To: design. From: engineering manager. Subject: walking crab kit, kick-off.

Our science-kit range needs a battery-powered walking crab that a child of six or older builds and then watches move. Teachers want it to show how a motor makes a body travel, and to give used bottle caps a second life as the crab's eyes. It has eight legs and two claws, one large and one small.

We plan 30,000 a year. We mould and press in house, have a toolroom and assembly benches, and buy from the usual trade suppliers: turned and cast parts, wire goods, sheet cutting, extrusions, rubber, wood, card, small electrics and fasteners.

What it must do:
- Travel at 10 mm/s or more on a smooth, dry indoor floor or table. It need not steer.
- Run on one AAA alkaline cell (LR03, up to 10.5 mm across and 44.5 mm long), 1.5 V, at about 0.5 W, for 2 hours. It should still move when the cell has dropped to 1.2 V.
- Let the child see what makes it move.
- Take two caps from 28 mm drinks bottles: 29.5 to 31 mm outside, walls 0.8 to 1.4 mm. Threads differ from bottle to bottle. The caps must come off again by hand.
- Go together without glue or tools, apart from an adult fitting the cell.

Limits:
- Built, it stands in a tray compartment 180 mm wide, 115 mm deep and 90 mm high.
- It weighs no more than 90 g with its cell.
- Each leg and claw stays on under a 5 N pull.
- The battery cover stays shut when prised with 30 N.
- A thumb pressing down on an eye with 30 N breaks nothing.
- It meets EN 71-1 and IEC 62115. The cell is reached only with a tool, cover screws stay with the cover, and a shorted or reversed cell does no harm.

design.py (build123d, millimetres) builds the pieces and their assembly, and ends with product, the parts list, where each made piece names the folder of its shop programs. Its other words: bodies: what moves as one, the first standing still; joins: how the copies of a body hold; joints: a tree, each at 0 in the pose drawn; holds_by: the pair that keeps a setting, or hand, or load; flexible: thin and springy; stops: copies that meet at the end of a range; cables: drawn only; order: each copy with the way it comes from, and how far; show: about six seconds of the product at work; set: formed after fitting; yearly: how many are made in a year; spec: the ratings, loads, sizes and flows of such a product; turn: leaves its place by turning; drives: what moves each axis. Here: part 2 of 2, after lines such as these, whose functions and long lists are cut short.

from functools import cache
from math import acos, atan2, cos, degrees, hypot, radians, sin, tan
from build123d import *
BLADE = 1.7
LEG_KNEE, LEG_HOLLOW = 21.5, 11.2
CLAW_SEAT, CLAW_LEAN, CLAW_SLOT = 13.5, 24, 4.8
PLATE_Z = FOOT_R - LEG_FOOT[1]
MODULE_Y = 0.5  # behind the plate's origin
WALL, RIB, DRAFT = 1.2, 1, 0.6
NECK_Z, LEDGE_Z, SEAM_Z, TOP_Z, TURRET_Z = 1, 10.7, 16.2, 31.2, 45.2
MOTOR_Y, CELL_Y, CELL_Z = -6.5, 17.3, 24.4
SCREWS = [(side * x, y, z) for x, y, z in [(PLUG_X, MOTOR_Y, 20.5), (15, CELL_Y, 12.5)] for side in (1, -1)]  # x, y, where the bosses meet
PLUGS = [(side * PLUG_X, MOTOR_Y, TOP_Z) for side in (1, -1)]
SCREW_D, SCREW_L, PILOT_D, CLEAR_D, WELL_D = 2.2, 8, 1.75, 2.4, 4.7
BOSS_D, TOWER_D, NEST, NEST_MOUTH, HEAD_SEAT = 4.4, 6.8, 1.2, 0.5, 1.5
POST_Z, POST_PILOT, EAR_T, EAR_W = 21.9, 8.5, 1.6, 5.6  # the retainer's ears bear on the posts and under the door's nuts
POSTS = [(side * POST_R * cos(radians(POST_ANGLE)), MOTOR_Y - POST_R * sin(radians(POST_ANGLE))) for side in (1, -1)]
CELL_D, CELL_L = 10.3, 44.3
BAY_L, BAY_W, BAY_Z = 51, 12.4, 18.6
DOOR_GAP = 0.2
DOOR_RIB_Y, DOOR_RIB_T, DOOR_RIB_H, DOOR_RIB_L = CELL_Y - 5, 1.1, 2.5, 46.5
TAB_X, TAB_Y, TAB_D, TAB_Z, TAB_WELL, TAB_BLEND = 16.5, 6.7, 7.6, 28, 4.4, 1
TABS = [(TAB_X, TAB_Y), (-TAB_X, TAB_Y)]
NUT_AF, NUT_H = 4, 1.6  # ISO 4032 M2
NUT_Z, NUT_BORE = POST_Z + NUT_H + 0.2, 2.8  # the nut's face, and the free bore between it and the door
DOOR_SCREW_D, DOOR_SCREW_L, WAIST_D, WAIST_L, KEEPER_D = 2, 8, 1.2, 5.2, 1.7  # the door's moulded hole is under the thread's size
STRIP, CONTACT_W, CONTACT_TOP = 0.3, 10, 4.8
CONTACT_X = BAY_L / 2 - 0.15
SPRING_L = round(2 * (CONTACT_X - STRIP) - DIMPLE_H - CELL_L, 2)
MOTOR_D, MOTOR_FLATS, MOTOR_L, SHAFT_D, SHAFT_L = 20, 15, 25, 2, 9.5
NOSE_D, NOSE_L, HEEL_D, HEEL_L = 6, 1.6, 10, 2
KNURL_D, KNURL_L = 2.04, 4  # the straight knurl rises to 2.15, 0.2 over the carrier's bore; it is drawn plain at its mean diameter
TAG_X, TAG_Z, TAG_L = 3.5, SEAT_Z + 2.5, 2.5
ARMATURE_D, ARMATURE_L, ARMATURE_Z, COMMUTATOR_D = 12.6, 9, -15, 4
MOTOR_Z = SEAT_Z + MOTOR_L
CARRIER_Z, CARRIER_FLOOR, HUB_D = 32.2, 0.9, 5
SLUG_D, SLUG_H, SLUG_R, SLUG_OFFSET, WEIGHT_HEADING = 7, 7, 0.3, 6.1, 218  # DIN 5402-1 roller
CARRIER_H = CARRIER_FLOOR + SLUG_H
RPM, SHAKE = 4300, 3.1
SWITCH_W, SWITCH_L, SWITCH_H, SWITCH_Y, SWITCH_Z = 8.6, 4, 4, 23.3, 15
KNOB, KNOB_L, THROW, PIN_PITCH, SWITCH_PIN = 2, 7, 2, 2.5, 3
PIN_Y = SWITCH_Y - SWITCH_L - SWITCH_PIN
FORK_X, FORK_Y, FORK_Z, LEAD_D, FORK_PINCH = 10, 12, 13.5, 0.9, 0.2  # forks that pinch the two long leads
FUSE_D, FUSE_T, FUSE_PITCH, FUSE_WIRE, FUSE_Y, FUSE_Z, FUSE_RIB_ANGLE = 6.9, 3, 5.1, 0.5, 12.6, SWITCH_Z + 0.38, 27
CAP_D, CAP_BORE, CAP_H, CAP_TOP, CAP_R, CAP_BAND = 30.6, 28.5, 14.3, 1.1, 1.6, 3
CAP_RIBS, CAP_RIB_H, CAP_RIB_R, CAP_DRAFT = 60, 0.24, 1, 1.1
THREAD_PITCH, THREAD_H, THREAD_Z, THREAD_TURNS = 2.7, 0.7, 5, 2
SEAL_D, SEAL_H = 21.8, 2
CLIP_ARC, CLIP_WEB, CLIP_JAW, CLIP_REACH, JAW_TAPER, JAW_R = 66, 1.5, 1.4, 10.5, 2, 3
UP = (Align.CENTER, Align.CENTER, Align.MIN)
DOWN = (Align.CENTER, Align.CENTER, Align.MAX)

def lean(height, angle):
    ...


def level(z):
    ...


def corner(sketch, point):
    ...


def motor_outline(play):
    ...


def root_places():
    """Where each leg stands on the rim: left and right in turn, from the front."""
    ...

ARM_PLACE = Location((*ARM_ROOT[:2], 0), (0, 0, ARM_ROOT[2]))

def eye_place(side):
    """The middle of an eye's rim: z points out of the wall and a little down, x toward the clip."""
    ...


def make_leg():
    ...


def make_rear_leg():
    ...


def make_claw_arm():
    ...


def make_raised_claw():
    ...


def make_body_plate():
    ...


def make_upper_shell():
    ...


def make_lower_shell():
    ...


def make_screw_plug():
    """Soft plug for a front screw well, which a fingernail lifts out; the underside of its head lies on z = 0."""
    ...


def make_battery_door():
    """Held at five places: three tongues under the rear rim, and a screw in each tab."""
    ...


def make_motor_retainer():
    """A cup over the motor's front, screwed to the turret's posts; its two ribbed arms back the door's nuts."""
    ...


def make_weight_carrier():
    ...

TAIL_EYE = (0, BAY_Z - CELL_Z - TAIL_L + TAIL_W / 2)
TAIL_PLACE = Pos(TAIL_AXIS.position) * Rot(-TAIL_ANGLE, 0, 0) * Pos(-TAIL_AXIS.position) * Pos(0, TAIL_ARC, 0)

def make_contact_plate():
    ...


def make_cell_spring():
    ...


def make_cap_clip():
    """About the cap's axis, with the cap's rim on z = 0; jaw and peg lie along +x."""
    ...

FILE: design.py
# ---------------------------------------------------------------- bought parts

def make_eye_cap():
    """A bottle cap for the 28 mm PCO 1881 neck; the open rim lies on z = 0."""
    outer, inner, roof = CAP_D / 2, CAP_BORE / 2, CAP_H - CAP_TOP
    root, taper, band = outer - CAP_RIB_H, lean(CAP_H - CAP_BAND, CAP_DRAFT), lean(CAP_BAND, CAP_DRAFT)
    with BuildPart() as rib:
        with BuildSketch(level(CAP_BAND)):
            with Locations((outer - band - CAP_RIB_R - 0.02, 0)):
                Circle(CAP_RIB_R)
        extrude(amount=CAP_H - CAP_BAND - CAP_R + 0.3, taper=CAP_DRAFT)
        fillet(rib.edges().group_by(Axis.Z)[-1], 0.6)
        split(bisect_by=Plane.YZ.offset(inner + 0.1))
    with BuildPart() as thread:
        with BuildLine():
            helix = Helix(THREAD_PITCH, THREAD_PITCH * THREAD_TURNS, inner, center=(0, 0, THREAD_Z))
        with BuildSketch(Plane.XZ):
            with Locations((inner, THREAD_Z)):
                Polygon((0.2, -0.9), (0.2, 0.9), (-THREAD_H, 0.25), (0.1 - THREAD_H, -0.25), align=None)
        sweep(path=helix, is_frenet=True)
    with BuildPart() as cap:
        with BuildSketch(Plane.XZ) as section:
            Polygon((inner, 0), (outer, 0), (outer - band, CAP_BAND), (root, CAP_BAND), (root - taper, CAP_H), (0, CAP_H), (0, roof),
                    (SEAL_D / 2 - 1, roof), (SEAL_D / 2 - 0.9, roof - SEAL_H), (SEAL_D / 2 - 0.1, roof - SEAL_H), (SEAL_D / 2, roof),
                    (inner - lean(roof, CAP_DRAFT), roof), align=None)
            fillet(corner(section, (root, CAP_H)), CAP_R)
            fillet(corner(section, (inner, roof)), 0.6)
        revolve(axis=Axis.Z)
        with PolarLocations(0, CAP_RIBS):
            add(rib.part)
        add(thread.part)
    return cap.part


def make_weight_slug():
    with BuildPart() as slug:
        Cylinder(SLUG_D / 2, SLUG_H, align=UP)
        fillet(slug.edges().filter_by(GeomType.CIRCLE), SLUG_R)
    return slug.part


def make_motor():
    """Can, brush cap and solder tags; the front face lies on z = 0."""
    with BuildPart() as motor:
        extrude(motor_outline(0), -MOTOR_L)
        fillet(motor.edges().group_by(Axis.Z)[-1], 0.8)
        Cylinder(NOSE_D / 2, NOSE_L, align=UP)
        with Locations((0, 0, -MOTOR_L)):
            Cylinder(HEEL_D / 2, HEEL_L, align=DOWN)
        with Locations(*[(side * TAG_X, MOTOR_FLATS / 2, TAG_Z - MOTOR_Z) for side in (1, -1)]):
            Box(0.3, 2 * TAG_L, 2)
        with Locations((0, 0, NOSE_L)):
            Cylinder(SHAFT_D / 2 + 0.02, NOSE_L + MOTOR_L + HEEL_L, align=DOWN, mode=Mode.SUBTRACT)
        with Locations((0, 0, -1)):
            Cylinder(ARMATURE_D / 2 + 0.4, MOTOR_L - 3, align=DOWN, mode=Mode.SUBTRACT)
    return motor.part


def make_motor_rotor():
    with BuildPart() as rotor:
        with Locations((0, 0, SHAFT_L)):
            Cylinder(SHAFT_D / 2, SHAFT_L + MOTOR_L + HEEL_L, align=DOWN)
        chamfer(rotor.edges().group_by(Axis.Z)[-1], 0.2)
        with Locations((0, 0, SHAFT_L - 0.5)):
            Cylinder(KNURL_D / 2, KNURL_L, align=DOWN)
        with BuildSketch(level(ARMATURE_Z)):
            Circle(ARMATURE_D / 2)
            with PolarLocations(ARMATURE_D / 2, 3):
                Rectangle(3, 1.5, mode=Mode.SUBTRACT)
        extrude(amount=ARMATURE_L)
        with Locations((0, 0, ARMATURE_Z + ARMATURE_L / 2)):
            Cylinder(ARMATURE_D / 2 - 2, ARMATURE_L + 4)
        with Locations((0, 0, 2.1 - MOTOR_L)):
            Cylinder(COMMUTATOR_D / 2, MOTOR_L - 3.2, align=UP)
    return rotor.part


def make_capacitor():
    """Ceramic disc with its leads bent out to the motor's tags."""
    with BuildPart() as capacitor:
        with Locations((0, 0, 4)):
            Cylinder(2, 1.8, rotation=(90, 0, 0))
        fillet(capacitor.edges().filter_by(GeomType.CIRCLE), 0.6)
        for side in (1, -1):
            with BuildLine() as lead:
                FilletPolyline((side * 1.2, 0, 3.5), (side * 1.2, 0, 0), (side * (TAG_X - 0.15), 0, 0), radius=0.8)
            with BuildSketch(level(3.5)):
                with Locations((side * 1.2, 0)):
                    Circle(0.25)
            sweep(path=lead.line)
    return capacitor.part


def make_fuse():
    """Resettable fuse: one leg lies on the switch's middle pin, the other takes the plus lead."""
    with BuildPart() as fuse:
        with Locations((FUSE_PITCH / 2, FUSE_Y, FUSE_Z)):
            Cylinder(FUSE_D / 2, FUSE_T)
        fillet(fuse.edges().filter_by(GeomType.CIRCLE), 1)
        for x, end in [(0, PIN_Y + SWITCH_PIN - 0.5), (FUSE_PITCH, PIN_Y + 1)]:
            with BuildSketch(Plane.XZ.offset(-FUSE_Y)):
                with Locations((x, FUSE_Z)):
                    Circle(FUSE_WIRE / 2)
            extrude(amount=FUSE_Y - end)
    return fuse.part


def make_switch():
    """The face with the knob lies on y = 0."""
    with BuildPart() as switch:
        Box(SWITCH_W, SWITCH_L, SWITCH_H, align=(Align.CENTER, Align.MAX, Align.CENTER))
        Box(KNOB + THROW, 2, KNOB + 0.1, align=(Align.CENTER, Align.MAX, Align.CENTER), mode=Mode.SUBTRACT)
        with Locations(*[(k * PIN_PITCH, -SWITCH_L, 0) for k in (-1, 0, 1)]):
            Box(0.8, SWITCH_PIN, 0.3, align=(Align.CENTER, Align.MAX, Align.CENTER))
    return switch.part


def make_switch_knob():
    with BuildPart() as knob:
        with Locations((0, -2, 0)):
            Box(KNOB, KNOB_L + 2, KNOB, align=(Align.CENTER, Align.MIN, Align.CENTER))
        chamfer(knob.edges().group_by(Axis.Y)[-1], 0.3)
    return knob.part


def make_cell():
    with BuildPart() as cell:
        Cylinder(CELL_D / 2, CELL_L - 1.2, align=UP)
        chamfer(cell.edges().filter_by(GeomType.CIRCLE), 0.4)
        Cylinder(1.85, CELL_L, align=UP)
    return cell.part


def pan_head(diameter, height):
    with BuildPart() as head:
        Cylinder(diameter / 2, height, align=UP)
        fillet(head.edges().group_by(Axis.Z)[-1], height / 2)
        with BuildSketch(level(height)):
            Rectangle(0.55 * diameter, 0.5)
            Rectangle(0.5, 0.55 * diameter)
        extrude(amount=-0.6 * height, taper=8, mode=Mode.SUBTRACT)
    return head.part


def make_shell_screw():
    with BuildPart() as screw:
        add(pan_head(4.2, 1.8))
        Cylinder(SCREW_D / 2, SCREW_L - 1.76, align=DOWN)
        with Locations((0, 0, -SCREW_L)):
            Cone(0.2, SCREW_D / 2, 1.76, align=UP)
    return screw.part


def make_door_screw():
    with BuildPart() as screw:
        add(pan_head(4, 1.6))
        Cylinder(DOOR_SCREW_D / 2, DOOR_SCREW_L, align=DOWN)
        chamfer(screw.edges().group_by(Axis.Z)[0], 0.24)
        Cylinder(DOOR_SCREW_D / 2, WAIST_L, align=DOWN, mode=Mode.SUBTRACT)
        Cylinder(WAIST_D / 2, WAIST_L, align=DOWN)
    return screw.part


def make_door_nut():
    with BuildPart() as nut:
        with BuildSketch():
            RegularPolygon(NUT_AF / 2, 6, major_radius=False)
        extrude(amount=NUT_H)
        Hole(DOOR_SCREW_D / 2)
    return nut.part


# ---------------------------------------------------------------- assembly

PLATE = Pos(0, 0, PLATE_Z)
MODULE = PLATE * Pos(0, MODULE_Y, BLADE / 2)
UPRIGHT = Rot(90, 0, 0)
LEGS = [PLATE * place * UPRIGHT for place in root_places()]
ARM = PLATE * ARM_PLACE * UPRIGHT
CLAW = ARM * Pos(CLAW_SEAT, 0, 0) * Rot(0, 0, -CLAW_LEAN) * Rot(0, 90, 0)
MOTOR = MODULE * Pos(0, MOTOR_Y, MOTOR_Z)
WEIGHT = MODULE * Pos(0, MOTOR_Y, CARRIER_Z) * Rot(0, 0, WEIGHT_HEADING)
SWITCH = MODULE * Pos(0, SWITCH_Y, SWITCH_Z)
CONTACTS = [MODULE * Plane((side * CONTACT_X, CELL_Y, CELL_Z), x_dir=(0, -side, 0), z_dir=(-side, 0, 0)).location for side in (1, -1)]
EYES = [MODULE * eye_place(side) for side in (1, -1)]

if __name__ == "__main__":
    leg, rear_leg, cap, clip = make_leg(), make_rear_leg(), make_eye_cap(), make_cap_clip()
    contact, screw, plug = make_contact_plate(), make_shell_screw(), make_screw_plug()
    door_screw, nut = make_door_screw(), make_door_nut()
    assembly = Compound(children=[
        PLATE * make_body_plate(),  # Body plate-1
        *[place * leg for place in LEGS[:6]],  # Leg
        *[place * rear_leg for place in LEGS[6:]],  # Rear leg
        ARM * make_claw_arm(),  # Claw arm-1
        CLAW * make_raised_claw(),  # Raised claw-1
        MODULE * make_lower_shell(),  # Lower shell-1
        MODULE * make_upper_shell(),  # Upper shell-1
        *[MODULE * Pos(x, y, z + HEAD_SEAT) * screw for x, y, z in SCREWS],  # Shell screw
        *[MODULE * Pos(*at) * plug for at in PLUGS],  # Screw plug
        MOTOR * make_motor(),  # Motor-1
        MOTOR * make_motor_rotor(),  # Motor rotor-1
        MODULE * Pos(0, MOTOR_Y + MOTOR_FLATS / 2 + TAG_L - 1, TAG_Z) * make_capacitor(),  # Capacitor-1
        MODULE * Pos(0, MOTOR_Y, 0) * make_motor_retainer(),  # Motor retainer-1
        *[MODULE * Pos(x, y, POST_Z - EAR_T) * Rot(180, 0, 0) * screw for x, y in POSTS],  # Shell screw
        WEIGHT * make_weight_carrier(),  # Weight carrier-1
        WEIGHT * Pos(SLUG_OFFSET, 0, CARRIER_FLOOR) * make_weight_slug(),  # Weight slug-1
        SWITCH * make_switch(),  # Switch-1
        SWITCH * Pos(-THROW / 2, 0, 0) * make_switch_knob(),  # Switch knob-1
        MODULE * make_fuse(),  # Fuse-1
        *[place * contact for place in CONTACTS],  # Contact plate
        CONTACTS[1] * Pos(0, 0, STRIP) * make_cell_spring(),  # Cell spring-1
        CONTACTS[1] * Pos(0, 0, STRIP + SPRING_L) * make_cell(),  # Cell-1
        MODULE * make_battery_door(),  # Battery door-1
        *[MODULE * Pos(x, y, TAB_Z + WALL) * door_screw for x, y in TABS],  # Door screw
        *[MODULE * Pos(x, y, NUT_Z - NUT_H) * nut for x, y in TABS],  # Door nut
        *[place * clip for place in EYES],  # Cap clip
        *[place * cap for place in EYES],  # Eye cap
    ])


def spot(place, *point):
    return [round(v, 2) for v in (place * Pos(*point)).position]


def way(place, *direction):
    return [round(v, 5) for v in (place * Pos(*direction)).position - place.position]


def made(folder, material, finish):
    return {"folder": folder, "material": material, "finish": finish}


def lead(colour, *points):
    """A 28 AWG lead through points of the module; each has its direction."""
    return {"d": LEAD_D, "finish": f"{colour} plastic", "through": [["body", spot(MODULE, *point), list(direction)] for point, direction in points]}


def from_contact(side):
    """From the eye of a contact's tail, round the screw tower and through the fork."""
    eye = (MODULE.inverse() * CONTACTS[side < 0] * TAIL_PLACE * Pos(*TAIL_EYE, 0)).position
    return [(tuple(eye), (0, -1, 0)), ((eye.X - side * 4.5, FORK_Y, FORK_Z), (-side, 0, 0)), ((side * FORK_X, FORK_Y, FORK_Z), (-side, 0, 0))]


BLUE, SMOKE, WHITE = "#1668a8 plastic", "#302e33 clear plastic", "#f4f4f0 plastic"
MOTOR_NAME = "brushed DC toy motor size 130 with knurled shaft, 1.5 V 0.41 A, 4300 rpm at 0.6 mN m, 6600 rpm free"
SWITCH_NAME = "miniature slide switch SPDT, 2 mm throw, 30 V 0.5 A"
LEG_NAMES = [f"Leg-{k}" for k in range(1, 7)] + ["Rear leg-1", "Rear leg-2"]
SCREW_NAMES = [f"Shell screw-{k}" for k in range(1, 7)]
TAG_Y = MOTOR_Y + MOTOR_FLATS / 2 + TAG_L

product = {
    "name": "Vibrating bottle-cap crab",
    "yearly": 30000,
    "pieces": {
        "Body plate": made("body_plate", "PP", BLUE),
        "Leg": made("leg", "PP", BLUE),
        "Rear leg": made("rear_leg", "PP", BLUE),
        "Claw arm": made("claw_arm", "PP", BLUE),
        "Raised claw": made("raised_claw", "PP", BLUE),
        "Lower shell": made("lower_shell", "ABS", SMOKE),  # shells and door are of the clear grade, MABS
        "Upper shell": made("upper_shell", "ABS", SMOKE),
        "Battery door": made("battery_door", "ABS", SMOKE),
        "Screw plug": made("screw_plug", "TPE", "#3a3a42 plastic"),
        "Motor retainer": made("motor_retainer", "ABS", "dark grey plastic"),
        "Weight carrier": made("weight_carrier", "acetal (POM)", "black plastic"),
        "Contact plate": {**made("contact_plate", "steel DC01", "nickel"), "set": True},
        "Cell spring": made("cell_spring", "spring steel", "nickel"),
        "Cap clip": {**made("cap_clip", "acetal (POM)", WHITE), "flexible": True},
        "Eye cap": {"bought": "bottle cap 28 mm PCO 1881", "finish": WHITE, "material": "PP", "grams": 2},  # the child takes them off used bottles
        "Weight slug": {"bought": f"cylindrical roller DIN 5402-1 {SLUG_D} x {SLUG_H}", "finish": "steel", "material": "bearing steel 100Cr6", "grams": 2.1},
        "Motor": {"bought": MOTOR_NAME, "finish": "zinc steel", "material": "steel", "grams": 10.5},
        "Motor rotor": {"bought": MOTOR_NAME, "finish": "steel", "material": "steel", "grams": 4.5},
        "Capacitor": {"bought": "ceramic disc capacitor 100 nF 50 V", "finish": "#c8862e paint", "grams": 0.1},
        "Switch": {"bought": SWITCH_NAME, "finish": "nickel", "grams": 0.35},
        "Switch knob": {"bought": SWITCH_NAME, "finish": "black plastic", "grams": 0.05},
        "Fuse": {"bought": "resettable fuse, radial PTC, 6 V, holds 0.75 A", "finish": "dark grey paint", "grams": 0.2},
        "Cell": {"bought": "CELL AAA", "grams": 11.5},
        "Shell screw": {"bought": f"TAPPING {SCREW_D}x{SCREW_L}"},
        "Door screw": {"bought": f"captive pan head screw M{DOOR_SCREW_D}x{DOOR_SCREW_L}, cross recess", "finish": "zinc steel", "material": "steel", "grams": 0.2,
                       "threads": [{"male": True, "d": DOOR_SCREW_D, "pitch": 0.4, "from": [0, 0, -WAIST_L], "to": [0, 0, -DOOR_SCREW_L]}]},
        "Door nut": {"bought": f"ISO4032 M{DOOR_SCREW_D}"},
    },
    "bodies": {"body": ["Body plate-1"], "rotor": ["Motor rotor-1", "Weight carrier-1", "Weight slug-1"], "knob": ["Switch knob-1"]},
    "joins": [
        *[[name, "Body plate-1", "snap"] for name in LEG_NAMES + ["Claw arm-1", "Lower shell-1"]],
        ["Raised claw-1", "Claw arm-1", "snap"],
        ["Weight carrier-1", "Motor rotor-1", "press"],  # on the knurl
        ["Weight slug-1", "Weight carrier-1", "press"],
        *[["Motor-1", name, "press"] for name in ("Motor retainer-1", "Lower shell-1")],  # between crush ribs, and clamped endwise by the screws
        *[[name, "Upper shell-1", "press"] for name in ("Switch-1", "Fuse-1")],  # between crush ribs
        *[[f"Door nut-{k}", "Upper shell-1", "press"] for k in (1, 2)],  # its hexagon keys it, and the retainer backs it
        *[[f"Screw plug-{k}", "Upper shell-1", "press"] for k in (1, 2)],
        *[[f"Contact plate-{k}", "Upper shell-1", "stake"] for k in (1, 2)],  # the tail is bent over, not upset
        ["Cell spring-1", "Contact plate-2", "solder"],
        ["Capacitor-1", "Motor-1", "solder"],
        ["Fuse-1", "Switch-1", "solder"],
        *[[f"Cap clip-{k}", f"Eye cap-{k}", "clamp"] for k in (1, 2)],
        *[[f"Cap clip-{k}", "Upper shell-1", "snap"] for k in (1, 2)],
    ],
    "joints": [
        {"name": "rotor", "type": "hinge", "on": "body", "moves": "rotor", "at": spot(MOTOR, 0, 0, 0), "axis": [0, 0, 1]},
        {"name": "switch", "type": "slide", "on": "body", "moves": "knob", "at": spot(SWITCH, 0, 0, 0), "axis": [1, 0, 0], "range": [0, THROW],
         "holds_by": ["Switch knob-1", "Switch-1"]},
    ],
    "stops": [{"joint": "switch", "at": at, "between": ["Switch knob-1", "Switch-1"]} for at in (0, THROW)],
    "drives": [{"joint": "rotor", "by": ["Motor-1", "Motor rotor-1"], "rated": 0.0006, "peak": 0.0018, "speed": RPM * 6}],
    # One rail: the alkaline AAA cell, 1.5 V; 0.33 to 0.41 A running, and 1 A for the 40 ms of a start. The fuse holds 0.75 A and trips on a short.
    # The slide switch is the stop, and breaks only the running current. There is no driver, brake or sensor; a reversed cell turns the rotor the other way.
    # Brown: plus contact to the fuse, whose other leg is on the switch's middle pin. Red: the switch's +x pin to the motor.
    # Black: minus contact to the motor. All ends are soldered and laid in the open upper shell, and the lower shell carries none
    "cables": [
        lead("#4a2c22", *from_contact(1), ((FUSE_PITCH + 1.5, FUSE_Y + 1.5, FORK_Z - 1), (-0.5, 1, 0)),
             ((FUSE_PITCH, PIN_Y + 0.8, FUSE_Z - FUSE_WIRE / 2), (0, 0.5, 1))),
        lead("red", ((PIN_PITCH, PIN_Y + 0.7, SWITCH_Z - 0.15), (0, 0, -1)), ((PIN_PITCH, FORK_Y, 9.5), (0, -1, -0.5)), ((TAG_X, TAG_Y, TAG_Z), (0, -1, 0))),
        lead("black", *from_contact(-1), ((-TAG_X, FORK_Y - 3, 9.5), (0, -1, -0.8)), ((-TAG_X, TAG_Y, TAG_Z), (0, -1, 0))),
    ],
    "order": [
        {"group": "weight", "steps": [{"put": ["Weight carrier-1"]}, {"put": ["Weight slug-1"], "from": [0, 0, 1], "travel": 9}]},
        {"group": "drive", "steps": [
            {"put": ["Motor-1", "Motor rotor-1"]},
            {"put": ["Capacitor-1"], "from": [0, 1, 0], "travel": 8},
            {"put": ["Motor retainer-1"], "from": [0, 0, 1], "travel": 21},
            {"put": ["@weight"], "from": [0, 0, 1], "travel": 9}]},
        {"group": "switch", "steps": [{"put": ["Switch-1", "Switch knob-1"]}, {"put": ["Fuse-1"], "from": [0, -1, 0], "travel": 6}]},
        {"group": "minus contact", "steps": [{"put": ["Contact plate-2"]}, {"put": ["Cell spring-1"], "from": [1, 0, 0], "travel": 5}]},
        {"group": "module", "steps": [  # all the works go into the upper shell; the lower shell closes it last
            {"put": ["Upper shell-1"]},
            {"put": ["Contact plate-1"], "from": [0, 0, 1], "travel": 22},
            {"put": ["@minus contact"], "from": [0, 0, 1], "travel": 22},
            {"put": ["Door nut-1", "Door nut-2"], "from": [0, 0, -1], "travel": 15},
            {"put": ["@drive"], "from": [0, 0, -1], "travel": 30},
            {"put": SCREW_NAMES[4:], "from": [0, 0, -1], "travel": 28},
            {"put": ["@switch"], "from": [0, 0, -1], "travel": 16},
            {"put": ["Lower shell-1"], "from": [0, 0, -1], "travel": 22},
            {"put": SCREW_NAMES[:4], "from": [0, 0, 1], "travel": 40},
            {"put": ["Screw plug-1", "Screw plug-2"], "from": [0, 0, 1], "travel": 18},
            {"put": ["Cell-1"], "from": [0, 0, 1], "travel": 28},
            {"put": ["Battery door-1"], "turn": {"at": spot(MODULE, 0, CELL_Y + BAY_W / 2 - DOOR_GAP, TOP_Z), "axis": [1, 0, 0], "angle": -30},
             "path": [[0, -1.5, 0.9], [0, 0, 20]]},
            {"put": ["Door screw-1", "Door screw-2"], "from": [0, 0, 1], "travel": 26}]},  # driven through the door's narrow holes, and on into the nuts
        *[{"group": f"eye {k}", "steps": [{"put": [f"Eye cap-{k}"]}, {"put": [f"Cap clip-{k}"], "from": way(place, 0, 0, -1), "travel": 12}]}
          for k, place in enumerate(EYES, 1)],
        {"group": "big claw", "steps": [{"put": ["Claw arm-1"]}, {"put": ["Raised claw-1"], "from": way(CLAW, 0, 1, 0), "travel": 18}]},
        {"put": ["Body plate-1"]},
        *[{"put": [name], "from": way(place, 1, 0, 0), "travel": 18} for name, place in zip(LEG_NAMES, LEGS)],
        {"put": ["@module"], "from": [0, 0, 1], "travel": 25},
        *[{"put": [f"@eye {k}"], "from": way(place, 0, 0, 1), "travel": 14} for k, place in enumerate(EYES, 1)],
        {"put": ["@big claw"], "from": way(ARM, 1, 0, 0), "travel": 30},
    ],
    "show": [{"move": {"switch": THROW}, "seconds": 0.7}, {"move": {"rotor": 3600}, "seconds": 4.6, "steady": True}, {"move": {"switch": 0}, "seconds": 0.7}],
    "spec": {"grams": 79, "volts": 1.5, "watts": 0.5, "run_hours": 2,
             "loads": [{"on": "Weight carrier-1", "newtons": SHAKE, "way": way(WEIGHT, 1, 0, 0), "at": spot(WEIGHT, SLUG_OFFSET, 0, CARRIER_H / 2)},
                       {"on": "Battery door-1", "newtons": 30, "way": [0, 0, 1], "at": spot(MODULE, 0, DOOR_RIB_Y, TOP_Z)},  # prising the door
                       {"on": "Cap clip-1", "newtons": 30, "way": way(EYES[0], 1, 0, 0), "at": spot(EYES[0], CAP_D / 2, 0, CLIP_REACH - 1)},  # a thumb on the eye
                       *[{"on": name, "newtons": 5, "way": way(place, 1, 0, 0), "at": spot(place, LEG_HOLLOW, 0, 0)}  # pull on a leg
                         for name, place in zip(LEG_NAMES[::6], LEGS[::6])]]},
}
